**Kick-off: hydraulic steering cylinder for small inboard boats**

Boatbuilders who fit our helm pumps need a cylinder that turns an inboard rudder. We plan on 3,000 a year.

**What it connects to**
- The tiller arm has a 130 mm radius and swings 35 degrees each way. Its upright pin is 10 mm in diameter.
- The mount goes on a level bed, 65 mm along the cylinder by 100 mm across, with four 6 mm bolts. Amidships the pin is 405 mm from the bed's centre, square to the tiller, and the eye's centre is 47 mm above the bed.
- Bed and tiller may be up to 3 degrees out of level with each other.
- Behind the bed's centre there is 160 mm of free room.
- The pump works at 50 bar on light mineral oil, through two hoses of 6 mm bore. Its lock valve holds the rudder.

**What it must do**
- Give 190 N m at the rudder at every angle, both ways.
- Take no more than 70 cm³ of oil from lock to lock, with the same number of wheel turns each way.
- Stand 75 bar without yielding or leaking, hose connections included.
- Let one person bleed out the air on board with a spanner and a clear tube, without oil running into the bilge.
- Weigh no more than 1.5 kg dry.

**Where it lives**
Inside the hull, in salty damp air with a film of oil about. Before fitting it may lie for months in the sun without hoses, and its oil passages must stay clean.

**Who makes it**
We are a small machining and casting shop. Our lathe takes work up to 300 mm long.

The designer's answer:

### From rudder torque to a bore

I start at the tiller. With the mount square to the arm amidships, the pin's distance from the mount runs from 331.3 mm to 480.1 mm as the rudder goes from lock to lock. That is 149 mm of travel, so I take a 150 mm stroke. The worst lever is at 35 degrees with the cylinder short, where the thrust acts about 101 mm from the rudder's axis. For 190 N m I need 1.88 kN.

Equal wheel turns settle the type. A rod out of one end only would leave 531 mm² on one side of a 26 mm piston and 418 mm² on the other, so the wheel would turn 27% further one way. I run the rod through both ends.

With a 12 mm rod, a 25 mm bore gives 1.89 kN at 50 bar, which leaves nothing for seal friction. A 28 mm bore needs 75 cm³ of oil, over the limit. A 26 mm bore has a ring area of π/4 × (26² − 12²) = 418 mm². That gives 2.09 kN, 211 N m at the worst angle and 62.7 cm³.

The rod is sized by buckling. If I treat the whole 480 mm between mount and pin as plain 12 mm steel rod, it buckles at 8.4 kN, four times the thrust. A 10 mm rod would buckle at about 4 kN, little above the 3.4 kN it would see at 75 bar.

### A mount the rod can pass through

The tail of the rod comes out of the back, just where a cylinder is normally held. A clevis would have to sit behind the rod's tail. From eye to tail the rod comes to 474 mm, but at one lock the mount is only 331 mm from the pin. A plain trunnion swings in one plane only, and I need two: 4.1 degrees sideways for the tiller's arc and 3 degrees for the bed.

So the rear cap ends in a hollow ball of 35.8 mm and the rod runs through its middle. The ball turns in two acetal half shells of 36 mm bore, held in a foot. The neck in front of the ball meets the shells' rim at 10 degrees. Thrust presses on about 306 mm² of shell, so 2,089 / 306 = 7 MPa.

The foot could be a base with a separate clamp, which means two castings. I split it on the upright plane through the axis instead, and one die makes both halves, 6,000 a year. They are gravity die-cast in aluminium A356 with 1.5 degrees of draft up from the sole, then milled, drilled and powder coated. Two dowels line them up, and an M6 bolt above the ball and another below clamp them face to face, so tightening cannot pinch the ball. The shells wedge the halves apart with about 2 kN; each bolt at 5 N m clamps with about 4 kN. At the hull, thrust at 47 mm height pulls on the two far bolts with 2,089 × 47 / 48 / 2, about 1.0 kN each.

Air collects at the top, so the ports must stay up, and a free ball would let the barrel roll. Each shell has a 6 mm stud that runs in a 6.2 mm keyway along the ball. Roll is then 0.3 degrees each way.

### Barrel, caps and a rod in two lengths

The barrel is drawn 6061-T6 tube, 32 mm outside, turned, honed and anodised. The same tube in steel would add about 0.26 kg and break the mass limit. At 75 bar the 3 mm wall carries 7.5 × 26 / 6 = 33 MPa, against a yield of about 240 MPa. The caps are turned from the same alloy and screw in on M29 × 1. The thread's crests clear the piston's seals on their way in, and a cone leads them into the bore. Beyond the thread, a 25.96 mm pilot with an O-ring centres each cap, so the thread itself sees no oil.

Each cap holds, from the inside out, a pressed bronze bush, a rod seal in a closed groove and a wiper against salt. Seal and wiper go in from the outer end and never cross the port.

Screwed caps stop wherever their threads stop, yet both ports must face up. I drill the front port with both caps screwed home, in line with the rear one. The barrel and its two caps are then a matched set.

The rod is 449 mm long and the lathe takes 300 mm, so it is two lengths of hard-chromed 316, 273 and 204 mm, with the joint at the piston. The front length has a 9 mm journal and an M8 stud, passes through the brass piston and screws into the tail. At 8 N m the stud clamps with about 5 kN, against 3.1 kN of pull at 75 bar. A 5 mm hexagon socket in each outer end takes the key.

At full travel the piston lands on the cap's rim. The cap's end is dished to 23.5 mm, so even there oil acts on at least 321 mm². A flat end would leave only the 88 mm² gallery round the rod.

### Air and hoses

A forged brass tee with an R 1/4 taper stem stands in each port. One arm takes a hose tail and the other a bleed nipple, each held by an M12 × 1 union nut and sealed by a metal cone with an O-ring behind it. Slacken the nipple's nut by up to two turns and the cone lifts; oil and air go through a cross hole and out of the nipple's bore into the clear tube. The O-ring is still in the tee's mouth, so nothing runs down the thread. A separate bleed screw would need another drilled hole in each cap.

Each hose is held by a ferrule, turned from annealed 316, 15 mm outside and 13 mm inside. It takes braided hose up to 12.5 mm outside. The installer crimps it, which grips the hose on the barbs and closes the ferrule's lip into the groove of the tail's collar. At 75 bar the hose pulls with 331 N; the lip bears on π/4 × (8.3² − 7²) = 15.6 mm² of the collar, so 21 MPa. Taken as a plain strip, the 1.2 mm lip bends at about 90 MPa; annealed 316 yields at about 205 MPa.

Chloroprene caps on tethers close the tails until hoses are fitted. Each tether ends in a ring that grips a ferrule from outside, so cap and ferrule come off the tail together; the ring is pulled off the ferrule before the crimp. The rod end, seals, wipers, O-rings, wear band, bolts, lock nuts, jam nut and dowels are bought. The rod end is size 10 on an M10 thread, and a jam nut locks it.

### Putting it together

1. Press the bushes into the caps, then fit seals, wipers and O-rings.
2. Dress the piston, clamp it between the rod lengths with thread lock, and slide the rod into the barrel.
3. Screw the barrel's own caps home with thread lock, then wrench in the tees with sealant.
4. Add nipples, tails and union nuts; prove at 75 bar with the piston against each stop in turn, and drain.
5. Put a shell and a dowel in each foot half, close the halves round the ball and tighten both bolts.
6. Fit the jam nut and rod end. Push a ferrule into the ring of each dust cap's tether, then push cap and ferrule onto the tail together.

### What holds and what doesn't

- **Torque:** 211 N m at the worst angle before seal friction. That leaves about 200 N of thrust for friction, to be tested. If friction takes more, the bore must grow; the oil limit allows 27 mm.
- **Travel:** met at the drawn sizes, with little to spare. The rod end is screwed out 1.7 mm to centre the travel; the piston then stops about 0.4 mm beyond each lock, after the mounting ball's end play of 0.17 mm each way. Barrel, pilots and piston must share that 0.8 mm in all, so their length tolerances have to be set within it before release.
- **Oil and wheel turns:** met, 62.7 cm³ both ways against a limit of 70.
- **Misalignment:** met. Arc and bed together need 5.1 degrees; the mount gives 10 and the rod end 13.
- **Bed, pin and height:** met. The sole is 56 by 90 mm on a bed of 65 by 100, with four slots for 6 mm bolts; the eye's 10 mm bore is centred 47 mm up.
- **Room behind:** met, 145 mm of the 160 with the rod fully in.
- **Mass:** estimated at 1.27 kg against 1.5, to be weighed.
- **75 bar, cylinder:** to be proof-tested. Barrel and rod joint hold by the sums above. The piston's 1.6 mm front land is the place to watch: taken as a plain strip it bends at about 180 MPa against the stop. C360 yields at about 125 MPa soft and 310 MPa half-hard, and no temper is set yet. Before release the piston's bar must be specified half-hard with a certified yield above 180 MPa, or the land made thicker and the barrel longer to match. The proof test includes both stops.
- **75 bar, hoses:** not shown. Oil pushes a hose off the 7.5 mm barbs with 331 N, and an ear clip alone would not be proven even for the 221 N at 50 bar. So crimped ferrules lock the hoses to the tails. Their lips hold by the sum above, but that says nothing of their grip on the hose. Before release, sample joints on the boatbuilders' own hose must hold 75 bar on test.
- **Bleeding:** to be tested. On a level bed the nipple opens within two turns, but the gallery's top lies 5 mm below the top of the bore, so the piston must be driven to the end being bled to push the air out.
- **Clean oil passages:** the dust caps close the tails and the seated cones close the nipples; the caps' grip after months in the sun is to be tested.
- **Salt, sun and oil:** to be tested. The zinc-plated rod end is the likeliest to rust; if it does, it must become a stainless one.

I accept three trade-offs. The studs that keep the ports up also rule out a side or overhead mounting. A damaged cap means replacing the barrel set. And until the eye is pinned to the tiller, the cylinder droops on its ball.

design.py (build123d, millimetres) builds the pieces and their assembly, and ends with product, the parts list, where each made piece names the folder of its shop programs. Its other words: bodies: what moves as one, the first standing still; joins: how the copies of a body hold; joints: a tree, each at 0 in the pose drawn; holds_by: the pair that keeps a setting, or hand, or load; flexible: thin and springy; stops: copies that meet at the end of a range; order: each copy with the way it comes from, and how far; show: about six seconds of the product at work; stands: false if it is held, hung or bolted down; mounted: what a wall, door or bench holds; comes_out: pulls right out; part_of: the larger machine; yearly: how many are made in a year; spec: the ratings, loads, sizes and flows of such a product; turn: leaves its place by turning.

FILE: design.py
"""Balanced hydraulic steering cylinder for an inboard rudder: bore 26, rod 12, stroke 150, 50 bar."""
import math

from build123d import *


# Layout: the mounting ball's centre stands over the origin, and the rod points to -x
AXIS_Z, EYE_X, NOSE_X, TAIL_X = 47, -380, -355, 94
STROKE, RETRACT = 150, 51  # the whole travel, and what is left of it inward
SWING = 10  # degrees each way on the mounting ball
PRESSURE = 50  # bar
TEE_TURNS = (-19, -2)  # front, rear: each is aimed within the last turn of its taper thread
TETHER_TURNS = (98, 212)  # about the hose tails
JAM_NUT_TURN, NUT_TURNS = 15, (0, 0, 10, -15)

# Barrel; the front port is drilled with both caps screwed home, in line with the rear one, and the three stay a set
BARREL_D, BARREL_L, FINE_EDGE = 32, 192, 0.3
BORE = 26  # H8
JOINT_THREAD, JOINT_PITCH, JOINT_CORE, JOINT_L = 29, 1, 28, 8  # M29 x 1: its crests clear the seals that pass it
LEAD_Z, CONE_L = 8.5, 2.5  # cone that leads the seals into the bore

# Caps: z = 0 is the shoulder that the barrel bears on, and the port looks along x
CAP_D, CAP_BEVEL, EDGE = 38, 4, 0.5
FRONT_CAP_L, REAR_CAP_L = 35, 24
PORT_Z, PORT_FACE_D, PORT_FACE_X = 10, 15, 17.5
PORT_THREAD, PORT_PITCH = 13.16, 1.337  # Rp 1/4 to ISO 7-1
SPIGOT_L, SPIGOT_PLAY = 16, 0.04  # beyond its thread the spigot is a pilot that centres the cap in the honed bore
RELIEF_D, RELIEF_L = 27.5, 2
CAP_RING, CAP_GROOVE_D, CAP_GROOVE_Z = (23.5, 1.5), 23.6, -14.5  # O-ring on the pilot
DISH_D, DISH_L = 23.5, 1.5  # the piston lands on the rim only, so that the oil reaches its face
GALLERY_D = 16  # leads the oil along the rod into the barrel
BUSH_SEAT_D, BUSH_Z, BUSH_L, BUSH_LEAD = 15, 17.5, 6, 0.8  # H7; it starts beyond the port and ends at a rib that stops the bush
BUSH_PRESS, BUSH_CLOSE = 0.05, 0.03  # its bore closes to H7 when it is pressed in
RIB_D, RIB_L, THROAT_D = 13, 1.5, 12.2  # the lands on both sides of the rod seal
SEAL_D, SEAL_H, SEAL_GROOVE_L, SEAL_LIP = 18, 4, 4.5, 0.4  # the soft cup is folded into its own groove from the outer end
WIPER_D, WIPER_H, BALL_BORE = 18, 3.5, 19
BALL_Z, BALL_END, NECK_D, NECK_R = 43, 12, 25, 1
KEYWAY_Y, KEYWAY_PLAY = 14, 0.2  # along both sides of the ball, for the studs of its seats

# Rod: two lengths that clamp the piston between them, as the lathe takes only 300 mm
ROD_SIZE = 12
ROD_PLAY = 0.06  # f7 once it is chromed
NOSE_THREAD, NOSE_PITCH, NOSE_THREAD_L, NOSE_L, NOSE_TIP = 10, 1.5, 28, 30, 1  # M10
BEVEL_L, LEAD_L, TAIL_D = 2.5, 1.5, 10.5  # lead-ins for the seals
JOURNAL_D, JOURNAL_PLAY, PILOT_L = 9, 0.03, 16  # the journal centres the piston and the tail rod
STUD_THREAD, STUD_PITCH, STUD_L, STUD_FREE = 8, 1.25, 14, 2  # M8
TAP_DRILL, TAP_DEPTH, DRILL_DEPTH = 6.8, 30, 33
KEY_AF, KEY_L, KEY_DRILL, KEY_DRILL_L = 5, 5, 5.1, 6.5  # a hexagon socket in each outer end tightens the joint

# Piston: one piece, with a double-acting seal and a wear band between three lands
PISTON_RING, RING_GROOVE_D, RING_GROOVE_L = (9, 1.5), 11.4, 2
PISTON_D, PISTON_LAND = 25.6, 1.6
GLIDE_ID, GLIDE_L, GLIDE_SQUEEZE = 21, 2.2, 0.3  # the seal's groove, to ISO 7425-1
BAND_ID, BAND_L, BAND_PLAY = 23, 3, 0.1

# Rod end, size 10: bore, ball, thread and length to ISO 12240-4, series K
EYE_BORE, EYE_BALL_D, EYE_BALL_W, EYE_TILT = 10, 19, 14, 13
EYE_D, EYE_W, RACE_D, RACE_MOUTH_D = 29, 10.5, 22.5, 17.5
EYE_L, EYE_SHANK_D, EYE_THREAD_L, EYE_FLAT_L, EYE_BLEND = 43, 16, 20, 16, 12
EYE_COLLAR_D, EYE_COLLAR_L, EYE_AF = 19, 8, 17

# Tee: the run lies along y, and the stem points down
TEE_HEIGHT = 28  # above the cylinder's axis
TEE_D, PAD_AF, PAD_L, PAD_H, PAD_Z, FORGE_DRAFT = 11, 11.5, 10, 8, -1.5, 5
ARM_START, ARM_END = 12, 22
UNION_THREAD, UNION_PITCH, UNION_CORE = 12, 1, 11  # M12 x 1
STEM_D, STEM_START, STEM_END, THREAD_TIP = 10.5, 9, 19, 0.8
STEM_TAPER, STEM_GAUGE = 16, 6  # R 1/4 to ISO 7-1, taper 1:16: two turns past the gauge length wedge it tight
TEE_BORE, STEM_BORE, SEAT_D, SEAT_Y = 5, 4.5, 8, 14  # the 90 degree seat meets the bore at SEAT_Y

# Union nut, bleed nipple, hose tail and dust cap: z is the distance from the tee's centre
NUT_AF, NUT_COLLAR_D, NUT_START, NUT_HEX, NUT_END = 15, 14.5, 14, 17, 27
NUT_THREAD_END, NUT_LIP, NUT_HOLE = 24, 25.5, 8.5
CONE_TIP_D, CONE_D, FLANGE_D, FLANGE_Z = 4.6, 6.5, 10.5, 23  # the nut seats the cone with 6 N m
GUIDE_D, GUIDE_Z = 7.8, 17.3  # slides in the tee's mouth
COLLAR_D, COLLAR_END, TUBE_D, TUBE_END = 8.3, 33, 6, 46.5
NIPPLE_BORE, NIPPLE_GROOVE_D, NIPPLE_GROOVE_Z, GROOVE_L = 3.5, 5, 41.5, 1.5
NIPPLE_FLOOR, CROSS_HOLE, CROSS_Z, BLEED_TURNS = 16.6, 2, 16.1, 2
UNION_RING, UNION_GROOVE_D, UNION_GROOVE_Z = (6, 1), 6.4, 18  # an O-ring backs each cone, and stays in the tee while a bleeder is open
TAIL_BORE, BARB_D, BARB_RAMP, BARB_CREST, BARBS = 4, 7.5, 1.7, 0.3, 3  # square-backed, for braided 6 mm hose; the ferrule closes behind them
LOCK_D, LOCK_Z = 7, 30  # groove in the tail's collar: it locks the ferrule of a crimped hose
DUST_D, DUST_START, DUST_RIM_D, DUST_RIM_L = 9.2, 37, 12, 1.5
DUST_GRIP = 0.3  # on the barbs, and of the tether's ring on the ferrule
TETHER_W, TETHER_T, TETHER_R, TETHER_RING_D = 4.5, 1.2, 5, 18
TETHER_REACH = 14  # clears the ferrule
FERRULE_D, FERRULE_BORE, FERRULE_L = 15, 13, 14.8  # for braided hose up to 12.5 outside; once crimped it reaches past the last barb's back
FERRULE_MOUTH, FERRULE_LIP, FERRULE_Z = 8.6, 1.2, 31.5  # the lip passes the tail's collar, and the crimp closes it into the groove; until then the tether's ring holds it

# Foot half: y = 0 is the joint face, on which both bolts clamp the two solid with 5 N m
DRAFT, CAST_R, ROOT_R = 1.5, 0.8, 1.5
BLOCK_L, BLOCK_W, BLOCK_H, HOUSING_R = 25.5, 27, 43, 23.5
BOSS_D, BOSS_W = 13.5, 21.7
GUSSET_Y, GUSSET_W, GUSSET_H = 24, 28.5, 35
SOLE_L, SOLE_W, SOLE_T, SOLE_R = 56, 45, 9, 4
SLOT_X, SLOT_Y, SLOT_L, SLOT_W = 20, 36, 9, 7  # for four M6 hull bolts
BOLT_D, BOLT_HOLE, SPOT_D = 6, 6.6, 14
CROSS_BOLTS = ((72, 20.5, 50), (18, 26.8, 65))  # height, spot face from the middle, length
SOCKET_D = 40
DOWEL_D, DOWEL_L, DOWEL_X, DOWEL_Z = 4, 12, 7, 8
DOWEL_DRILL, DOWEL_DEPTH, DOWEL_FIT = 3.8, 7, 0.02  # each half has one tight and one free hole

# Ball seat: an acetal half shell; its peg sits in the foot, and its stud in the ball's keyway keeps the ports up
SHELL_D, BALL_PLAY, SHELL_GAP = 36, 0.2, 0.15
SHELL_ANGLE = 35.8  # to each side of the equator; the ball's neck meets the rim at the end of the swing
PEG_D, PEG_PLAY, PEG_Y, PEG_HOLE_Y, STUD_Y = 6, 0.1, 21.3, 22, 15  # the peg stops short of its hole's floor, to clear the stub of the gate on its end
PEG_CORE_D, PEG_CORE_Y = 2.5, 17

# Sizes that follow
ROD_D, BALL_D, SPIGOT_D = ROD_SIZE - ROD_PLAY, SHELL_D - BALL_PLAY, BORE - SPIGOT_PLAY
REAR_X = -BALL_Z
FRONT_X = REAR_X - BARREL_L
PISTON_L = BARREL_L - 2 * SPIGOT_L - STROKE
PISTON_X = REAR_X - SPIGOT_L - RETRACT - PISTON_L / 2
FRONT_ROD_L, TAIL_ROD_L = PISTON_X - PISTON_L / 2 - NOSE_X, TAIL_X - PISTON_X - PISTON_L / 2
JOURNAL_END = FRONT_ROD_L + PISTON_L + PILOT_L - STUD_FREE
STUD_END = JOURNAL_END + STUD_L
GLIDE_Z, BAND_Z = PISTON_LAND - PISTON_L / 2, PISTON_L / 2 - PISTON_LAND - BAND_L
BUSH_D, BUSH_BORE = BUSH_SEAT_D + BUSH_PRESS, ROD_SIZE + BUSH_CLOSE
SEAL_Z = BUSH_Z + BUSH_L + RIB_L
WIPER_Z = FRONT_CAP_L - WIPER_H
BALL_TOP = BALL_Z + BALL_END
CONE_TIP_Z, CONE_Z, SEAT_END = (SEAT_Y + (d - TEE_BORE) / 2 for d in (CONE_TIP_D, CONE_D, SEAT_D))
STEM_TIP_D = PORT_THREAD - STEM_GAUGE / STEM_TAPER
STEM_TOP_D = STEM_TIP_D + (STEM_END - STEM_START) / STEM_TAPER
DUST_BORE, TETHER_BORE, TETHER_Z = BARB_D - DUST_GRIP, FERRULE_D - DUST_GRIP, FERRULE_Z + FERRULE_LIP
BARB_BACKS = [TUBE_END + GROOVE_L - k * (BARB_RAMP + BARB_CREST + GROOVE_L) for k in range(1, BARBS + 1)]
KEYWAY_W = PEG_D + KEYWAY_PLAY
ROLL = round(math.degrees(KEYWAY_PLAY / SHELL_D), 1)
LEAN = math.tan(math.radians(DRAFT))
THRUST = round(PRESSURE / 10 * math.pi / 4 * (BORE**2 - ROD_SIZE**2))
UP = (Align.CENTER, Align.CENTER, Align.MIN)

# Turned outlines as (diameter, z); the lathe follows the same ones
BARREL_MOUTH = [(JOINT_THREAD + FINE_EDGE, 0), (JOINT_THREAD, FINE_EDGE / 2), (JOINT_THREAD, JOINT_L), (JOINT_CORE, JOINT_L), (JOINT_CORE, LEAD_Z), (BORE, LEAD_Z + CONE_L)]
CAP_OUTSIDE = [(SPIGOT_D - EDGE, -SPIGOT_L), (SPIGOT_D, EDGE - SPIGOT_L), (SPIGOT_D, -JOINT_L), (JOINT_THREAD - 2 * THREAD_TIP, -JOINT_L), (JOINT_THREAD, THREAD_TIP - JOINT_L),
               (JOINT_THREAD, 0), (CAP_D - 2 * EDGE, 0), (CAP_D, EDGE)]
CAP_INSIDE = [(DISH_D, -SPIGOT_L), (GALLERY_D, DISH_L - SPIGOT_L), (GALLERY_D, BUSH_Z - BUSH_LEAD), (BUSH_SEAT_D, BUSH_Z), (BUSH_SEAT_D, BUSH_Z + BUSH_L),
              (RIB_D, BUSH_Z + BUSH_L), (RIB_D, SEAL_Z), (SEAL_D, SEAL_Z), (SEAL_D, SEAL_Z + SEAL_GROOVE_L), (THROAT_D, SEAL_Z + SEAL_GROOVE_L)]
FRONT_RECESS = [(WIPER_D + EDGE, FRONT_CAP_L), (WIPER_D, FRONT_CAP_L - EDGE), (WIPER_D, WIPER_Z), (THROAT_D, WIPER_Z)]
REAR_RECESS = [(BALL_BORE + EDGE, BALL_TOP), (BALL_BORE, BALL_TOP - EDGE / 2), (BALL_BORE, WIPER_Z + WIPER_H + LEAD_L),
               (WIPER_D, WIPER_Z + WIPER_H), (WIPER_D, WIPER_Z), (THROAT_D, WIPER_Z)]
ROD_NOSE = [(NOSE_THREAD - 2 * NOSE_TIP, 0), (NOSE_THREAD, NOSE_TIP), (NOSE_THREAD, NOSE_L), (ROD_D, NOSE_L + BEVEL_L)]
ROD_STUD = [(ROD_D, FRONT_ROD_L), (JOURNAL_D - JOURNAL_PLAY, FRONT_ROD_L), (JOURNAL_D - JOURNAL_PLAY, JOURNAL_END - LEAD_L),
            (STUD_THREAD, JOURNAL_END), (STUD_THREAD, STUD_END - NOSE_TIP), (STUD_THREAD - 2 * NOSE_TIP, STUD_END)]
ROD_TAIL = [(ROD_D, TAIL_ROD_L - LEAD_L), (TAIL_D, TAIL_ROD_L)]
ROD_PILOT = [(JOURNAL_D, 0), (JOURNAL_D, PILOT_L), (STUD_THREAD, PILOT_L + EDGE)]
TEE_ARM = [(TEE_D, ARM_START - (UNION_THREAD - TEE_D) / 2), (UNION_THREAD, ARM_START), (UNION_THREAD, ARM_END - THREAD_TIP), (UNION_THREAD - 2 * THREAD_TIP, ARM_END)]
TEE_STEM = [(STEM_D, (STEM_TOP_D - STEM_D) / 2 - STEM_START), (STEM_TOP_D, -STEM_START), (STEM_TIP_D + PORT_PITCH / STEM_TAPER, PORT_PITCH - STEM_END), (STEM_TIP_D - 2 * PORT_PITCH, -STEM_END)]
TEE_SEAT = [(SEAT_D + EDGE, ARM_END), (SEAT_D, ARM_END - EDGE), (SEAT_D, SEAT_END), (TEE_BORE, SEAT_Y)]
NUT_COLLAR = [(NUT_COLLAR_D - EDGE, NUT_START), (NUT_COLLAR_D, NUT_START + EDGE / 2), (NUT_COLLAR_D, NUT_HEX)]
SPIGOT_NOSE = [(CONE_TIP_D, CONE_TIP_Z), (CONE_D, CONE_Z), (CONE_D, GUIDE_Z), (GUIDE_D, GUIDE_Z), (GUIDE_D, FLANGE_Z)]
SPIGOT_COLLAR = [(FLANGE_D, FLANGE_Z), (FLANGE_D, NUT_LIP), (COLLAR_D, NUT_LIP), (COLLAR_D, COLLAR_END - EDGE), (COLLAR_D - 2 * EDGE, COLLAR_END), (TUBE_D, COLLAR_END)]
NIPPLE_END = [(TUBE_D, TUBE_END - EDGE), (TUBE_D - 2 * EDGE, TUBE_END)]
BARB = [(TUBE_D, 0), (BARB_D, 0), (BARB_D, BARB_CREST), (TUBE_D, BARB_CREST + BARB_RAMP)]
TAIL_END = [(d, back + z) for back in BARB_BACKS[::-1] for d, z in BARB][:-1] + [(TUBE_D - EDGE, TUBE_END)]


def turned(*outline):
    """A solid of revolution about z, from its (diameter, z) corners."""
    with BuildPart() as solid:
        with BuildSketch(Plane.XZ):
            with BuildLine():
                Polyline([(d / 2, z) for d, z in outline], close=True)
            make_face()
        revolve(axis=Axis.Z)
    return solid.part


def solid_of(outline):
    """The same, closed to the axis at both ends."""
    return turned((0, outline[0][1]), *outline, (0, outline[-1][1]))


def ring(inside, outside, z, length):
    return turned((inside, z), (outside, z), (outside, z + length), (inside, z + length))


def hexagon(flats, z0, z1, face_d):
    """A hexagon whose corners are turned off at 30 degrees, down to face_d."""
    corners = flats * 1.16
    slope = (corners - face_d) / 2 * math.tan(math.radians(30))
    with BuildPart() as solid:
        with BuildSketch(Plane.XY.offset(z0)):
            RegularPolygon(flats / 2, 6, major_radius=False)
        extrude(amount=z1 - z0)
        add(solid_of([(face_d, z0), (corners, z0 + slope), (corners, z1 - slope), (face_d, z1)]), mode=Mode.INTERSECT)
    return solid.part


def make_barrel():
    with BuildPart() as barrel:
        add(turned(*BARREL_MOUTH, (BORE, BARREL_L / 2), (BARREL_D, BARREL_L / 2), (BARREL_D, FINE_EDGE), (BARREL_D - 2 * FINE_EDGE, 0)))
        mirror(about=Plane.XY.offset(BARREL_L / 2))
    return barrel.part


def cap_body(length):
    """What both caps share: the body, the threaded spigot with its pilot, and the port."""
    with BuildPart() as cap:
        add(solid_of([*CAP_OUTSIDE, (CAP_D, length - CAP_BEVEL), (CAP_D - 2 * CAP_BEVEL, length)]))
        add(ring(RELIEF_D, CAP_D, -RELIEF_L, RELIEF_L), mode=Mode.SUBTRACT)
        add(ring(CAP_GROOVE_D, CAP_D, CAP_GROOVE_Z, RING_GROOVE_L), mode=Mode.SUBTRACT)
        with Locations(Plane((PORT_FACE_X, 0, PORT_Z), z_dir=(1, 0, 0))):
            Cylinder(PORT_FACE_D / 2, CAP_D, align=UP, mode=Mode.SUBTRACT)
            Hole(PORT_THREAD / 2, PORT_FACE_X)
    return cap.part


def make_front_cap():
    with BuildPart() as cap:
        add(cap_body(FRONT_CAP_L))
        add(solid_of(CAP_INSIDE + FRONT_RECESS[::-1]), mode=Mode.SUBTRACT)
    return cap.part


def make_rear_cap():
    with BuildPart() as cap:
        add(cap_body(REAR_CAP_L))
        with Locations((0, 0, REAR_CAP_L)):
            Cylinder(NECK_D / 2, BALL_Z - REAR_CAP_L, align=UP)
        with Locations((0, 0, BALL_Z)):
            Sphere(BALL_D / 2)
        split(bisect_by=Plane.XY.offset(BALL_TOP), keep=Keep.BOTTOM)
        fillet(cap.edges().filter_by(GeomType.CIRCLE).filter_by(lambda e: abs(e.radius - NECK_D / 2) < 0.01), NECK_R)
        add(solid_of(CAP_INSIDE + REAR_RECESS[::-1]), mode=Mode.SUBTRACT)
        with Locations(*[Plane((0, side * KEYWAY_Y, BALL_Z), x_dir=(1, 0, 0), z_dir=(0, side, 0)) for side in (1, -1)]):
            Box(KEYWAY_W, 2 * BALL_END, BALL_D, align=UP, mode=Mode.SUBTRACT)
    return cap.part


def drilled(d, z, way):
    """The end of a hole whose full diameter stops at z, with the drill's point."""
    return [(d, z), (0, z + way * d / 2 / math.tan(math.radians(59)))]


def key_socket():
    """A broached hexagon with chip room under it, from z = 0 upward."""
    with BuildPart() as socket:
        with BuildSketch():
            RegularPolygon(KEY_AF / 2, 6, major_radius=False)
        extrude(amount=KEY_L)
        add(turned((0, 0), (KEY_DRILL, 0), *drilled(KEY_DRILL, KEY_DRILL_L, 1)))
    return socket.part


def make_front_rod():
    with BuildPart() as rod:
        add(solid_of(ROD_NOSE + ROD_STUD))
        add(key_socket(), mode=Mode.SUBTRACT)
    return rod.part


def make_tail_rod():
    with BuildPart() as rod:
        add(solid_of([(ROD_D, 0), *ROD_TAIL]))
        add(turned((0, 0), *ROD_PILOT, (STUD_THREAD, TAP_DEPTH), (TAP_DRILL, TAP_DEPTH), *drilled(TAP_DRILL, DRILL_DEPTH, 1)), mode=Mode.SUBTRACT)
        with Locations(Pos(0, 0, TAIL_ROD_L) * Rot(180, 0, 0)):
            add(key_socket(), mode=Mode.SUBTRACT)
    return rod.part


def chamfered_ring(inside, outside, z, length, edge):
    with BuildPart() as solid:
        add(ring(inside, outside, z, length))
        chamfer(solid.edges().filter_by(GeomType.CIRCLE), edge)
    return solid.part


def make_piston():
    with BuildPart() as piston:
        add(chamfered_ring(JOURNAL_D, PISTON_D, -PISTON_L / 2, PISTON_L, FINE_EDGE))
        Cylinder(RING_GROOVE_D / 2, RING_GROOVE_L, mode=Mode.SUBTRACT)
        add(ring(GLIDE_ID, BORE, GLIDE_Z, GLIDE_L), mode=Mode.SUBTRACT)
        add(ring(BAND_ID, BORE, BAND_Z, BAND_L), mode=Mode.SUBTRACT)
    return piston.part


def make_rod_bush():
    return chamfered_ring(BUSH_BORE, BUSH_D, 0, BUSH_L, FINE_EDGE)


def tee_body():
    """The part of the tee that stays as forged, with a spanner pad on each side."""
    with BuildPart() as body:
        with BuildSketch(Plane.YZ.offset(PAD_AF / 2)):
            with Locations((0, PAD_Z)):
                RectangleRounded(PAD_L, PAD_H, 1.5)
        extrude(amount=-PAD_AF / 2, taper=-FORGE_DRAFT)
        mirror(about=Plane.YZ)
        Cylinder(TEE_D / 2, 2 * ARM_START, rotation=(90, 0, 0))
        Cylinder(STEM_D / 2, STEM_START, align=(Align.CENTER, Align.CENTER, Align.MAX))
    return body.part


def make_tee():
    with BuildPart() as tee:
        add(tee_body())
        add(solid_of(TEE_STEM))
        with Locations(Rot(90, 0, 0), Rot(-90, 0, 0)):
            add(solid_of(TEE_ARM))
            add(solid_of([*TEE_SEAT, (TEE_BORE, 0)]), mode=Mode.SUBTRACT)
        Cylinder(STEM_BORE / 2, STEM_END, align=(Align.CENTER, Align.CENTER, Align.MAX), mode=Mode.SUBTRACT)
    return tee.part


def make_union_nut():
    with BuildPart() as nut:
        add(hexagon(NUT_AF, NUT_HEX, NUT_END, NUT_COLLAR_D))
        add(solid_of(NUT_COLLAR))
        for d, end in ((UNION_THREAD, NUT_THREAD_END), (UNION_CORE, NUT_LIP), (NUT_HOLE, NUT_END)):
            Cylinder(d / 2, end, align=UP, mode=Mode.SUBTRACT)
    return nut.part

def make_bleed_nipple():
    with BuildPart() as nipple:
        add(turned((0, CONE_TIP_Z), *SPIGOT_NOSE, *SPIGOT_COLLAR, *NIPPLE_END, (NIPPLE_BORE, TUBE_END), *drilled(NIPPLE_BORE, NIPPLE_FLOOR, -1)))
        for d, z in ((NIPPLE_GROOVE_D, NIPPLE_GROOVE_Z), (UNION_GROOVE_D, UNION_GROOVE_Z)):
            add(ring(d, COLLAR_D, z, GROOVE_L), mode=Mode.SUBTRACT)
        with Locations((0, 0, CROSS_Z)):
            Cylinder(CROSS_HOLE / 2, FLANGE_D, rotation=(0, 90, 0), mode=Mode.SUBTRACT)
    return nipple.part

def make_hose_tail():
    with BuildPart() as tail:
        add(solid_of(SPIGOT_NOSE + SPIGOT_COLLAR + TAIL_END))
        for d, z in ((LOCK_D, LOCK_Z), (UNION_GROOVE_D, UNION_GROOVE_Z)):
            add(ring(d, FLANGE_D, z, GROOVE_L), mode=Mode.SUBTRACT)
        with Locations((0, 0, TUBE_END)):
            Hole(TAIL_BORE / 2)
    return tail.part


def make_ferrule():
    """As supplied, before the crimp; the lip is on z = 0."""
    return turned((FERRULE_MOUTH, 0), (FERRULE_D - 2 * FINE_EDGE, 0), (FERRULE_D, FINE_EDGE), (FERRULE_D, FERRULE_L), (FERRULE_BORE + EDGE, FERRULE_L),
                  (FERRULE_BORE, FERRULE_L - EDGE), (FERRULE_BORE, FERRULE_LIP), (FERRULE_MOUTH, FERRULE_LIP))


def make_dust_cap():
    top = TUBE_END + DUST_RIM_L
    with BuildPart() as cap:
        with BuildSketch(Plane.XZ):
            with Locations((0, (TETHER_Z + top) / 2)):
                RectangleRounded(2 * TETHER_REACH, top - TETHER_Z, TETHER_R)
                RectangleRounded(2 * (TETHER_REACH - TETHER_T), top - TETHER_Z - 2 * TETHER_T, TETHER_R - TETHER_T, mode=Mode.SUBTRACT)
            split(bisect_by=Plane.YZ)
        extrude(amount=TETHER_W / 2, both=True)
        for d, z0, z1 in ((TETHER_RING_D, TETHER_Z, TETHER_Z + TETHER_T), (DUST_D, DUST_START, top), (DUST_RIM_D, TUBE_END, top)):
            with Locations((0, 0, z0)):
                Cylinder(d / 2, z1 - z0, align=UP)
        Cylinder(DUST_BORE / 2, TUBE_END, align=UP, mode=Mode.SUBTRACT)
        Cylinder(TETHER_BORE / 2, TETHER_Z + 2 * TETHER_T, align=UP, mode=Mode.SUBTRACT)
    return cap.part


def make_ball_seat():
    """About the ball's centre; the peg points to -y."""
    with BuildPart() as seat:
        with BuildSketch():
            with BuildLine():
                inner, outer = (CenterArc((0, 0), d / 2, -90 - SHELL_ANGLE, 2 * SHELL_ANGLE) for d in (SHELL_D, SOCKET_D))
                for end in (0, 1):
                    Line(inner @ end, outer @ end)
            make_face()
        revolve(axis=Axis.X)
        split(bisect_by=Plane.XZ.offset(SHELL_GAP))
        with Locations(Plane.XZ.offset(STUD_Y)):
            Cylinder(PEG_D / 2, PEG_Y - STUD_Y, align=UP)
        with Locations(Plane.XZ.offset(PEG_CORE_Y)):
            Cylinder(PEG_CORE_D / 2, PEG_Y, align=UP, mode=Mode.SUBTRACT)
    return seat.part


def foot_casting():
    """The outside of a foot half, drafted upward from the sole."""
    top_z = CROSS_BOLTS[0][0]
    with BuildPart() as half:
        with BuildSketch(Plane.YZ) as side:  # block and round housing
            with BuildLine():
                crown = CenterArc((0, AXIS_Z), HOUSING_R, 90, 90 - DRAFT)
                Polyline(crown @ 1, (-HOUSING_R - (AXIS_Z - BLOCK_H) * LEAN, BLOCK_H), (BLOCK_H * LEAN - BLOCK_W, BLOCK_H), (-BLOCK_W, 0), (0, 0), crown @ 0)
            make_face()
            fillet(side.vertices().filter_by_position(Axis.Y, BLOCK_H - 0.1, BLOCK_H + 0.1), CAST_R)
        extrude(amount=BLOCK_L, both=True)
        with BuildSketch(Plane.XZ):
            Trapezoid(BLOCK_L, 2 * AXIS_Z, 90 - DRAFT, align=(Align.CENTER, Align.MIN))
        extrude(amount=SOLE_W, mode=Mode.INTERSECT)
        with BuildSketch(Plane.XZ):  # boss of the top bolt
            with BuildLine():
                crown = CenterArc((0, top_z), BOSS_D / 2, DRAFT, 180 - 2 * DRAFT)
                root = BOSS_D / 2 + (top_z - AXIS_Z) * LEAN
                Polyline(crown @ 1, (-root, AXIS_Z), (root, AXIS_Z), crown @ 0)
            make_face()
        boss = extrude(amount=HOUSING_R, mode=Mode.PRIVATE)
        add(boss.split(Plane((0, -BOSS_W, top_z), z_dir=(0, 1, -LEAN))))
        with BuildSketch() as sole:
            with Locations((0, -GUSSET_Y)):
                Rectangle(SOLE_L, SOLE_W - GUSSET_Y, align=(Align.CENTER, Align.MAX))
            fillet(sole.vertices().group_by(Axis.Y)[0], SOLE_R)
            with Locations((-SLOT_X, -SLOT_Y), (SLOT_X, -SLOT_Y)):
                SlotOverall(SLOT_L, SLOT_W, rotation=90, mode=Mode.SUBTRACT)
        extrude(amount=SOLE_T, taper=DRAFT)
        for z, length in ((SOLE_T, SOLE_L), (GUSSET_H, BLOCK_L)):  # gusset
            with BuildSketch(Plane.XY.offset(z)):
                with Locations((0, -(GUSSET_Y + GUSSET_W) / 2)):
                    Rectangle(length - 2 * z * LEAN, GUSSET_W - GUSSET_Y - 2 * z * LEAN)
        loft(ruled=True)
        fillet(half.faces().filter_by(Plane.XY).group_by(Axis.Z)[1][0].outer_wire().edges(), ROOT_R)
        fillet(half.edges().filter_by(GeomType.ELLIPSE).filter_by(lambda e: 1 < abs(e.center().X) < BOSS_D * 0.6), ROOT_R)
        fillet(half.edges().filter_by(lambda e: abs(e.length - GUSSET_H) < 0.1 and abs(e.center().Y + GUSSET_Y) < 1), ROOT_R)  # gusset to block
    return half.part


def make_foot_half():
    with BuildPart() as half:
        add(foot_casting())
        with Locations((0, 0, AXIS_Z)):
            Sphere(SOCKET_D / 2, rotation=(0, 90, 0), mode=Mode.SUBTRACT)
            Cylinder((PEG_D + PEG_PLAY) / 2, PEG_HOLE_Y, rotation=(90, 0, 0), align=UP, mode=Mode.SUBTRACT)
        for side in (1, -1):
            with Locations(Pos(side * DOWEL_X, 0, DOWEL_Z) * Rot(90, 0, 0)):
                add(turned((0, 0), (DOWEL_D - side * DOWEL_FIT, 0), (DOWEL_D - side * DOWEL_FIT, DOWEL_DEPTH), (DOWEL_DRILL, DOWEL_DEPTH), *drilled(DOWEL_DRILL, DOWEL_DEPTH + 1, 1)), mode=Mode.SUBTRACT)
        for z, y, _ in CROSS_BOLTS:
            with Locations(Plane((0, -y, z), z_dir=(0, -1, 0))):
                Cylinder(SPOT_D / 2, BOLT_D, align=UP, mode=Mode.SUBTRACT)
                Hole(BOLT_HOLE / 2, y)
    return half.part


# Bought pieces


def make_rod_end_housing():
    with BuildPart() as housing:
        with BuildSketch(Plane.XZ) as outline:
            Circle(EYE_D / 2)
            Rectangle(EYE_SHANK_D, EYE_L, align=(Align.CENTER, Align.MIN))
            fillet(outline.vertices().filter_by_position(Axis.Y, 1, EYE_D / 2), EYE_BLEND)
            split(bisect_by=Plane.YZ)
        revolve(axis=Axis.Z)
        with BuildSketch(Plane.XZ):  # the two flats and their run-outs
            Polygon((EYE_W / 2, -EYE_D), (EYE_D, -EYE_D), (EYE_D, EYE_FLAT_L + EYE_D - EYE_W / 2), (EYE_W / 2, EYE_FLAT_L), align=None)
            mirror(about=Plane.YZ)
        extrude(amount=EYE_D, both=True, mode=Mode.SUBTRACT)
        add(hexagon(EYE_AF, EYE_L - EYE_COLLAR_L, EYE_L, EYE_SHANK_D))
        add(ring(EYE_COLLAR_D, EYE_D, EYE_L - EYE_COLLAR_L, EYE_COLLAR_L), mode=Mode.SUBTRACT)
        Cylinder(RACE_D / 2, EYE_D, rotation=(0, 90, 0), mode=Mode.SUBTRACT)
        with Locations((0, 0, EYE_L)):
            Hole(NOSE_THREAD / 2, EYE_THREAD_L)
    return housing.part


def make_rod_end_race():
    with BuildPart() as race:
        Cylinder(RACE_D / 2, EYE_W)
        chamfer(race.edges().filter_by(GeomType.CIRCLE), 0.4)
        Sphere(EYE_BALL_D / 2 + 0.03, mode=Mode.SUBTRACT)
        Hole(RACE_MOUTH_D / 2)
    return race.part


def make_rod_end_ball():
    with BuildPart() as ball:
        Sphere(EYE_BALL_D / 2)
        Box(EYE_D, EYE_D, EYE_BALL_W, mode=Mode.INTERSECT)
        Hole(EYE_BORE / 2)
    return ball.part


def make_rod_seal():
    """Heel on z = 0, lips toward +z."""
    middle, lip = (ROD_SIZE + SEAL_D) / 2, 2 * SEAL_LIP
    return turned((ROD_SIZE + 0.2, 0), (SEAL_D - 0.2, 0), (SEAL_D - 0.2, SEAL_H / 2), (SEAL_D + lip, SEAL_H - 0.7), (SEAL_D - lip, SEAL_H), (middle + 1.2, SEAL_H), (middle, SEAL_H / 2),
                  (middle - 1.2, SEAL_H), (ROD_SIZE + lip, SEAL_H), (ROD_SIZE - lip, SEAL_H - 0.7), (ROD_SIZE + 0.2, SEAL_H / 2))


def make_piston_seal():
    """The sliding ring and the O-ring under it, as one."""
    return chamfered_ring(GLIDE_ID - GLIDE_SQUEEZE, BORE + 2 * GLIDE_SQUEEZE, 0.1, GLIDE_L - 0.2, 0.6)


def make_wiper():
    return turned((ROD_SIZE + 1, 0), (WIPER_D, 0), (WIPER_D, WIPER_H), (ROD_SIZE + 2.5, WIPER_H), (ROD_SIZE + 0.6, WIPER_H + 0.8), (ROD_SIZE - SEAL_LIP, WIPER_H + 0.8), (ROD_SIZE + 1, WIPER_H / 2))


def make_wear_band():
    with BuildPart() as band:
        add(ring(BAND_ID, BORE - BAND_PLAY, 0.05, BAND_L - 0.1))
        Box(BORE, 1, BAND_L, align=(Align.MIN, Align.CENTER, Align.MIN), mode=Mode.SUBTRACT)
    return band.part


def make_o_ring(inside, cord):
    with BuildPart() as seal:
        Torus((inside + cord) / 2, cord / 2)
    return seal.part


def make_cross_bolt(length):
    with BuildPart() as bolt:
        add(solid_of([(4.8, -length), (BOLT_D, 0.6 - length), (BOLT_D, 0), (10, 0), (10, 5.4), (9, 6)]))
        with BuildSketch(Plane.XY.offset(2.7)):
            RegularPolygon(2.5, 6, major_radius=False)
        extrude(amount=BOLT_D, mode=Mode.SUBTRACT)
    return bolt.part


def make_lock_nut():
    with BuildPart() as nut:
        add(hexagon(10, 0, 5.2, 9.8))
        add(solid_of([(9.4, 5.2), (9.4, 6.3), (8, 7)]))
        Hole(BOLT_D / 2)
    return nut.part


def make_dowel():
    return solid_of([(DOWEL_D - 0.8, 0), (DOWEL_D, 0.4), (DOWEL_D, DOWEL_L - 0.4), (DOWEL_D - 0.8, DOWEL_L)])


def make_jam_nut():
    with BuildPart() as nut:
        add(hexagon(16, 0, 8.4, 15.5))
        Hole(NOSE_THREAD / 2)
    return nut.part


def on_axis(x, way=1):
    """A place on the cylinder's axis: z along it, x upward."""
    return Plane((x, 0, AXIS_Z), x_dir=(0, 0, 1), z_dir=(way, 0, 0)).location


CAPS = [on_axis(FRONT_X, -1), on_axis(REAR_X)]
HALVES = [Rot(0, 0, turn) for turn in (0, 180)]
TEES = [Pos(x, 0, AXIS_Z + TEE_HEIGHT) * Rot(0, 0, turn) for x, turn in zip((FRONT_X - PORT_Z, REAR_X + PORT_Z), TEE_TURNS)]
BLEEDERS, TAILS = [tee * Rot(90, 0, 0) for tee in TEES], [tee * Rot(-90, 0, 0) for tee in TEES]
DUST_CAPS = [tail * Rot(0, 0, turn) for tail, turn in zip(TAILS, TETHER_TURNS)]
FERRULES = [tail * Pos(0, 0, FERRULE_Z) for tail in TAILS]
HEAD_SEATS = [Pos(0, y, z) * Rot(-90, 0, 0) for z, y, _ in CROSS_BOLTS]

if __name__ == "__main__":
    foot_half, tee, union_nut, nipple, tail, dust_cap = make_foot_half(), make_tee(), make_union_nut(), make_bleed_nipple(), make_hose_tail(), make_dust_cap()
    assembly = Compound(children=[
        *[half * foot_half for half in HALVES],  # Foot half
        *[half * Pos(DOWEL_X, DOWEL_L / 2, DOWEL_Z) * Rot(90, 0, 0) * make_dowel() for half in HALVES],  # Dowel
        *[half * Pos(0, 0, AXIS_Z) * make_ball_seat() for half in HALVES],  # Ball seat
        HEAD_SEATS[0] * make_cross_bolt(CROSS_BOLTS[0][2]),  # Top bolt-1
        HEAD_SEATS[1] * make_cross_bolt(CROSS_BOLTS[1][2]),  # Lower bolt-1
        *[Rot(0, 0, 180) * seat * make_lock_nut() for seat in HEAD_SEATS],  # Lock nut
        on_axis(FRONT_X) * make_barrel(),  # Barrel-1
        CAPS[0] * make_front_cap(),  # Front cap-1
        CAPS[1] * make_rear_cap(),  # Rear cap-1
        *[cap * Pos(0, 0, CAP_GROOVE_Z + RING_GROOVE_L / 2) * make_o_ring(*CAP_RING) for cap in CAPS],  # Cap O-ring
        *[cap * Pos(0, 0, BUSH_Z) * make_rod_bush() for cap in CAPS],  # Rod bush
        *[cap * Pos(0, 0, SEAL_Z + SEAL_GROOVE_L) * Rot(180, 0, 0) * make_rod_seal() for cap in CAPS],  # Rod seal
        *[cap * Pos(0, 0, WIPER_Z) * make_wiper() for cap in CAPS],  # Wiper
        on_axis(NOSE_X) * make_front_rod(),  # Front rod-1
        on_axis(TAIL_X - TAIL_ROD_L) * make_tail_rod(),  # Tail rod-1
        on_axis(PISTON_X) * make_piston(),  # Piston-1
        on_axis(PISTON_X) * make_o_ring(*PISTON_RING),  # Piston O-ring-1
        on_axis(PISTON_X + BAND_Z) * make_wear_band(),  # Wear band-1
        on_axis(PISTON_X + GLIDE_Z) * make_piston_seal(),  # Piston seal-1
        on_axis(EYE_X + EYE_L) * Rot(0, 0, JAM_NUT_TURN) * make_jam_nut(),  # Jam nut-1
        on_axis(EYE_X) * make_rod_end_housing(),  # Rod end housing-1
        Pos(EYE_X, 0, AXIS_Z) * make_rod_end_race(),  # Rod end race-1
        Pos(EYE_X, 0, AXIS_Z) * make_rod_end_ball(),  # Rod end ball-1
        *[place * tee for place in TEES],  # Tee
        *[place * Rot(0, 0, turn) * union_nut for place, turn in zip(BLEEDERS + TAILS, NUT_TURNS)],  # Union nut
        *[place * nipple for place in BLEEDERS],  # Bleed nipple
        *[place * tail for place in TAILS],  # Hose tail
        *[place * Pos(0, 0, UNION_GROOVE_Z + GROOVE_L / 2) * make_o_ring(*UNION_RING) for place in BLEEDERS + TAILS],  # Union O-ring
        *[place * dust_cap for place in DUST_CAPS],  # Dust cap
        *[place * make_ferrule() for place in FERRULES],  # Ferrule
    ])


def spot(place, z):
    return list((place * Pos(0, 0, z)).position)


def heading(place):
    return list(Plane(place).z_dir)


def thread(male, d, pitch, start, end, axis=(0, 0, 1)):
    return {"male": male, "d": d, "pitch": pitch, "from": [start * a for a in axis], "to": [end * a for a in axis]}


def put(copies, direction, travel):
    return {"put": copies if isinstance(copies, list) else [copies], "from": direction, "travel": travel}


def head_steps(cap, n, out):
    inward = [-out, 0, 0]
    return {"group": f"head {n}", "steps": [{"put": [cap]}, put(f"Rod bush-{n}", inward, 45), put(f"Rod seal-{n}", [out, 0, 0], 35), put(f"Wiper-{n}", [out, 0, 0], 30), put(f"Cap O-ring-{n}", inward, 15)]}


def fitting_steps(n):
    near, far = heading(BLEEDERS[n - 1]), heading(TAILS[n - 1])
    return [{"group": f"bleeder {n}", "steps": [{"put": [f"Bleed nipple-{n}"]}, put(f"Union O-ring-{n}", far, 10)]},
            {"group": f"tail {n}", "steps": [{"put": [f"Hose tail-{n}"]}, put(f"Union O-ring-{n + 2}", near, 10)]},
            put(f"Tee-{n}", [0, 0, 1], 15), put(f"@bleeder {n}", near, 12), put(f"Union nut-{n}", near, 35), put(f"@tail {n}", far, 12), put(f"Union nut-{n + 2}", far, 35)]


def half_steps(n, inward):
    return {"group": f"half {n}", "steps": [{"put": [f"Foot half-{n}"]}, put([f"Dowel-{n}", f"Ball seat-{n}"], inward, 25)]}


FORE, AFT = [-1, 0, 0], [1, 0, 0]
ROD_END = "female rod end M10, right-hand, bore 10, brass race, 21 kN"
CAP_THREADS = [thread(True, JOINT_THREAD, JOINT_PITCH, -JOINT_L, -RELIEF_L), {"male": False, "d": PORT_THREAD, "pitch": PORT_PITCH, "from": [PORT_FACE_X, 0, PORT_Z], "to": [GALLERY_D / 2, 0, PORT_Z]}]

product = {
    "name": "Hydraulic steering cylinder",
    "yearly": 3000,
    "part_of": "boat steering gear",
    "stands": False,
    "mounted": ["Foot half-1", "Foot half-2"],
    "pieces": {
        "Foot half": {"folder": "foot_half", "material": "aluminium A356", "finish": "black powder paint"},
        "Ball seat": {"folder": "ball_seat", "material": "acetal (POM)", "finish": "black plastic"},
        "Barrel": {"folder": "barrel", "material": "aluminium 6061-T6", "finish": "aluminium",
                   "threads": [thread(False, JOINT_THREAD, JOINT_PITCH, 0, JOINT_L), thread(False, JOINT_THREAD, JOINT_PITCH, BARREL_L, BARREL_L - JOINT_L)]},
        "Front cap": {"folder": "front_cap", "material": "aluminium 6061-T6", "finish": "black anodised", "threads": CAP_THREADS},
        "Rear cap": {"folder": "rear_cap", "material": "aluminium 6061-T6", "finish": "black anodised", "threads": CAP_THREADS},
        "Front rod": {"folder": "front_rod", "material": "stainless steel 316", "finish": "chrome",
                      "threads": [thread(True, NOSE_THREAD, NOSE_PITCH, 0, NOSE_THREAD_L), thread(True, STUD_THREAD, STUD_PITCH, STUD_END, JOURNAL_END + STUD_FREE)]},
        "Tail rod": {"folder": "tail_rod", "material": "stainless steel 316", "finish": "chrome", "threads": [thread(False, STUD_THREAD, STUD_PITCH, PILOT_L, TAP_DEPTH)]},
        "Piston": {"folder": "piston", "material": "brass C360", "finish": "brass"},
        "Rod bush": {"folder": "rod_bush", "material": "phosphor bronze", "finish": "bronze"},
        "Tee": {"folder": "tee", "material": "brass CW617N", "finish": "nickel",
                "threads": [{**thread(True, PORT_THREAD, PORT_PITCH, -STEM_END, -STEM_START), "taper": f"1:{STEM_TAPER}"},
                            *[thread(True, UNION_THREAD, UNION_PITCH, ARM_END, ARM_START, (0, s, 0)) for s in (1, -1)]]},
        "Union nut": {"folder": "union_nut", "material": "brass C360", "finish": "nickel", "threads": [thread(False, UNION_THREAD, UNION_PITCH, NUT_START, NUT_THREAD_END)]},
        "Bleed nipple": {"folder": "bleed_nipple", "material": "brass C360", "finish": "brass"},
        "Hose tail": {"folder": "hose_tail", "material": "brass C360", "finish": "brass"},
        "Ferrule": {"folder": "ferrule", "material": "stainless steel 316", "finish": "stainless steel"},  # annealed, for the crimp
        "Dust cap": {"folder": "dust_cap", "material": "rubber CR", "finish": "#b8202c plastic"},  # chloroprene bears ozone, sun and a film of oil

        "Rod end housing": {"bought": ROD_END, "material": "zinc steel", "finish": "zinc steel", "grams": 52, "threads": [thread(False, NOSE_THREAD, NOSE_PITCH, EYE_L, EYE_L - EYE_THREAD_L)]},
        "Rod end race": {"bought": ROD_END, "material": "brass", "finish": "brass", "grams": 10},
        "Rod end ball": {"bought": ROD_END, "material": "bearing steel", "finish": "chrome", "grams": 16},
        "Jam nut": {"bought": "ISO4032 M10", "material": "stainless steel 316", "finish": "stainless steel"},
        "Top bolt": {"bought": f"ISO4762 M6x{CROSS_BOLTS[0][2]}", "material": "stainless steel 316", "finish": "stainless steel"},
        "Lower bolt": {"bought": f"ISO4762 M6x{CROSS_BOLTS[1][2]}", "material": "stainless steel 316", "finish": "stainless steel"},
        "Lock nut": {"bought": "ISO7040 M6", "material": "stainless steel 316", "finish": "stainless steel"},
        "Dowel": {"bought": f"ISO2338 {DOWEL_D}x{DOWEL_L}", "material": "stainless steel 316", "finish": "stainless steel"},
        "Cap O-ring": {"bought": "ORING 23.5x1.5", "material": "rubber NBR"},
        "Piston O-ring": {"bought": "ORING 9x1.5", "material": "rubber NBR"},
        "Union O-ring": {"bought": "ORING 6x1", "material": "rubber NBR"},
        "Rod seal": {"bought": "snap-in rod seal 12 x 18 x 4, soft nitrile u-cup for a closed groove, 160 bar", "material": "rubber NBR", "finish": "black rubber", "grams": 0.6},

        "Piston seal": {"bought": "double-acting piston seal 26 x 21 x 2.2, polyurethane ring on a nitrile O-ring, 250 bar", "material": "TPU", "finish": "blue", "grams": 0.5},
        "Wiper": {"bought": "cased press-in rod wiper 12 x 18 x 3.5, polyurethane", "material": "TPU", "finish": "black rubber", "grams": 1.5},  # its stainless case is sold oversize and makes the press fit
        "Wear band": {"bought": "split piston guide ring 26 x 23 x 3", "material": "acetal (POM)", "finish": "white plastic", "grams": 0.6, "flexible": True},
    },
    "bodies": {
        "foot": ["Foot half-1", "Foot half-2", "Ball seat-1", "Ball seat-2"],
        "cylinder": ["Barrel-1", "Front cap-1", "Rear cap-1", "Union nut-3", "Union nut-4", "Union O-ring-3", "Union O-ring-4",
                     *[f"{p}-{n}" for n in (1, 2) for p in ("Cap O-ring", "Rod bush", "Rod seal", "Wiper", "Tee", "Hose tail", "Dust cap", "Ferrule")]],
        "rod": ["Front rod-1", "Tail rod-1", "Piston-1", "Piston O-ring-1", "Wear band-1", "Piston seal-1", "Jam nut-1", "Rod end housing-1", "Rod end race-1"],
        "eye ball": ["Rod end ball-1"],
        "front bleeder": ["Union nut-1", "Bleed nipple-1", "Union O-ring-1"],
        "rear bleeder": ["Union nut-2", "Bleed nipple-2", "Union O-ring-2"],
    },
    "joins": [
        *[[f"{piece}-{n}", cap, "press"] for piece in ("Rod bush", "Wiper") for n, cap in ((1, "Front cap-1"), (2, "Rear cap-1"))],
        *[[f"{piece}-{n}", f"{seat}-{n}", "press"] for piece, seat in (("Dust cap", "Hose tail"), ("Ferrule", "Dust cap"), ("Dowel", "Foot half")) for n in (1, 2)],
        ["Tee-1", "Front cap-1", "glue"], ["Tee-2", "Rear cap-1", "glue"],  # the taper is wrenched tight; sealant fills the thread's crests
        ["Front cap-1", "Barrel-1", "glue"], ["Rear cap-1", "Barrel-1", "glue"],  # screwed home with thread lock
        ["Front rod-1", "Tail rod-1", "glue"],  # screwed together to 8 N m with two hexagon keys and thread lock
    ],
    "joints": [
        {"name": "swivel", "type": "ball", "on": "foot", "moves": "cylinder", "at": [0, 0, AXIS_Z], "axis": AFT,
         "range": {"tilt": [-SWING, SWING], "lean": [-SWING, SWING], "turn": [-ROLL, ROLL]}, "holds_by": "load"},  # free: the tiller carries its eye and swings it; it rolls by the studs' play only
        # Oil trapped by the helm pump holds the rod, which can also turn about its axis
        {"name": "stroke", "type": "slide", "on": "cylinder", "moves": "rod", "at": [PISTON_X, 0, AXIS_Z], "axis": FORE, "range": [-RETRACT, STROKE - RETRACT], "holds_by": "load"},
        {"name": "eye", "type": "ball", "on": "rod", "moves": "eye ball", "at": [EYE_X, 0, AXIS_Z], "axis": [0, 0, 1],
         "range": {"tilt": [-EYE_TILT, EYE_TILT], "lean": [-EYE_TILT, EYE_TILT], "turn": [-180, 180]}},
        # Only the nut turns; the nipple lies loose under it, and the oil lifts it off its seat
        *[{"name": f"{end} bleed", "type": "screw", "on": "cylinder", "moves": f"{end} bleeder", "at": spot(place, NUT_START), "axis": heading(place), "pitch": UNION_PITCH,
           "range": [0, 360 * (ARM_END - NUT_START) / UNION_PITCH], "comes_out": True} for end, place in zip(("front", "rear"), BLEEDERS)],
    ],
    "stops": [
        *[{"joint": f"swivel.{way}", "at": at, "between": ["Rear cap-1", f"Ball seat-{n}"]} for way in ("tilt", "lean") for at, n in ((SWING, 1), (-SWING, 2))],
        {"joint": "stroke", "at": -RETRACT, "between": ["Piston-1", "Rear cap-1"]},
        {"joint": "stroke", "at": STROKE - RETRACT, "between": ["Piston-1", "Front cap-1"]},
        {"joint": "front bleed", "at": 0, "between": ["Bleed nipple-1", "Tee-1"]},
        {"joint": "rear bleed", "at": 0, "between": ["Bleed nipple-2", "Tee-2"]},
    ],
    "order": [
        head_steps("Front cap-1", 1, -1),
        head_steps("Rear cap-1", 2, 1),
        {"group": "piston rod", "steps": [
            {"put": ["Piston-1"]}, put("Piston O-ring-1", AFT, 15), put("Wear band-1", AFT, 15), put("Piston seal-1", FORE, 10),
            put("Front rod-1", FORE, 45), put("Tail rod-1", AFT, 35)]},
        half_steps(1, [0, 1, 0]),
        half_steps(2, [0, -1, 0]),
        {"put": ["Barrel-1"]},
        put("@piston rod", FORE, 335),
        put("@head 1", FORE, 145),
        put("@head 2", AFT, 160),
        *fitting_steps(1),
        *fitting_steps(2),
        put("@half 1", [0, -1, 0], 30),
        put("@half 2", [0, 1, 0], 30),
        put(["Top bolt-1", "Lower bolt-1"], [0, 1, 0], 70),
        put(["Lock nut-1", "Lock nut-2"], [0, -1, 0], 15),
        put("Jam nut-1", FORE, 35),
        put(["Rod end housing-1", "Rod end race-1", "Rod end ball-1"], FORE, 25),
        *[{"group": f"closure {n}", "steps": [{"put": [f"Dust cap-{n}"]}, put(f"Ferrule-{n}", heading(BLEEDERS[n - 1]), 20)]} for n in (1, 2)],
        *[put(f"@closure {n}", heading(TAILS[n - 1]), 20) for n in (1, 2)],
    ],
    "show": [
        {"move": {"stroke": STROKE - RETRACT, "swivel.tilt": 3}, "seconds": 1.5},
        {"move": {"stroke": -RETRACT, "swivel.tilt": -3}, "seconds": 2},
        {"move": {"stroke": 0, "swivel.tilt": 0}, "seconds": 1},
        {"move": {"front bleed": 360}, "seconds": 0.8},
        {"move": {"front bleed": 0}, "seconds": 0.7},
    ],
    "spec": {
        "mates": [["Front cap-1", "Rp1/4"], ["Rear cap-1", "Rp1/4"]],  # the ports that the tees sit in
        "work": [{"drive": "stroke", "by": "fluid", "out": "stroke", "travel": STROKE, "newtons": THRUST}],
        "loads": [{"in": "Barrel-1", "bar": PRESSURE}, *[{"on": "Rod end ball-1", "newtons": THRUST, "way": way, "at": [EYE_X, 0, AXIS_Z]} for way in (AFT, FORE)]],
        "flows": [{"of": "hydraulic oil", "bar": PRESSURE, "in": spot(tail, DUST_START), "out": spot(bleeder, DUST_START), "open": {f"{end} bleed": 360 * BLEED_TURNS}, "shut": {f"{end} bleed": 0}}
                  for end, tail, bleeder in zip(("front", "rear"), TAILS, BLEEDERS)],
    },
}
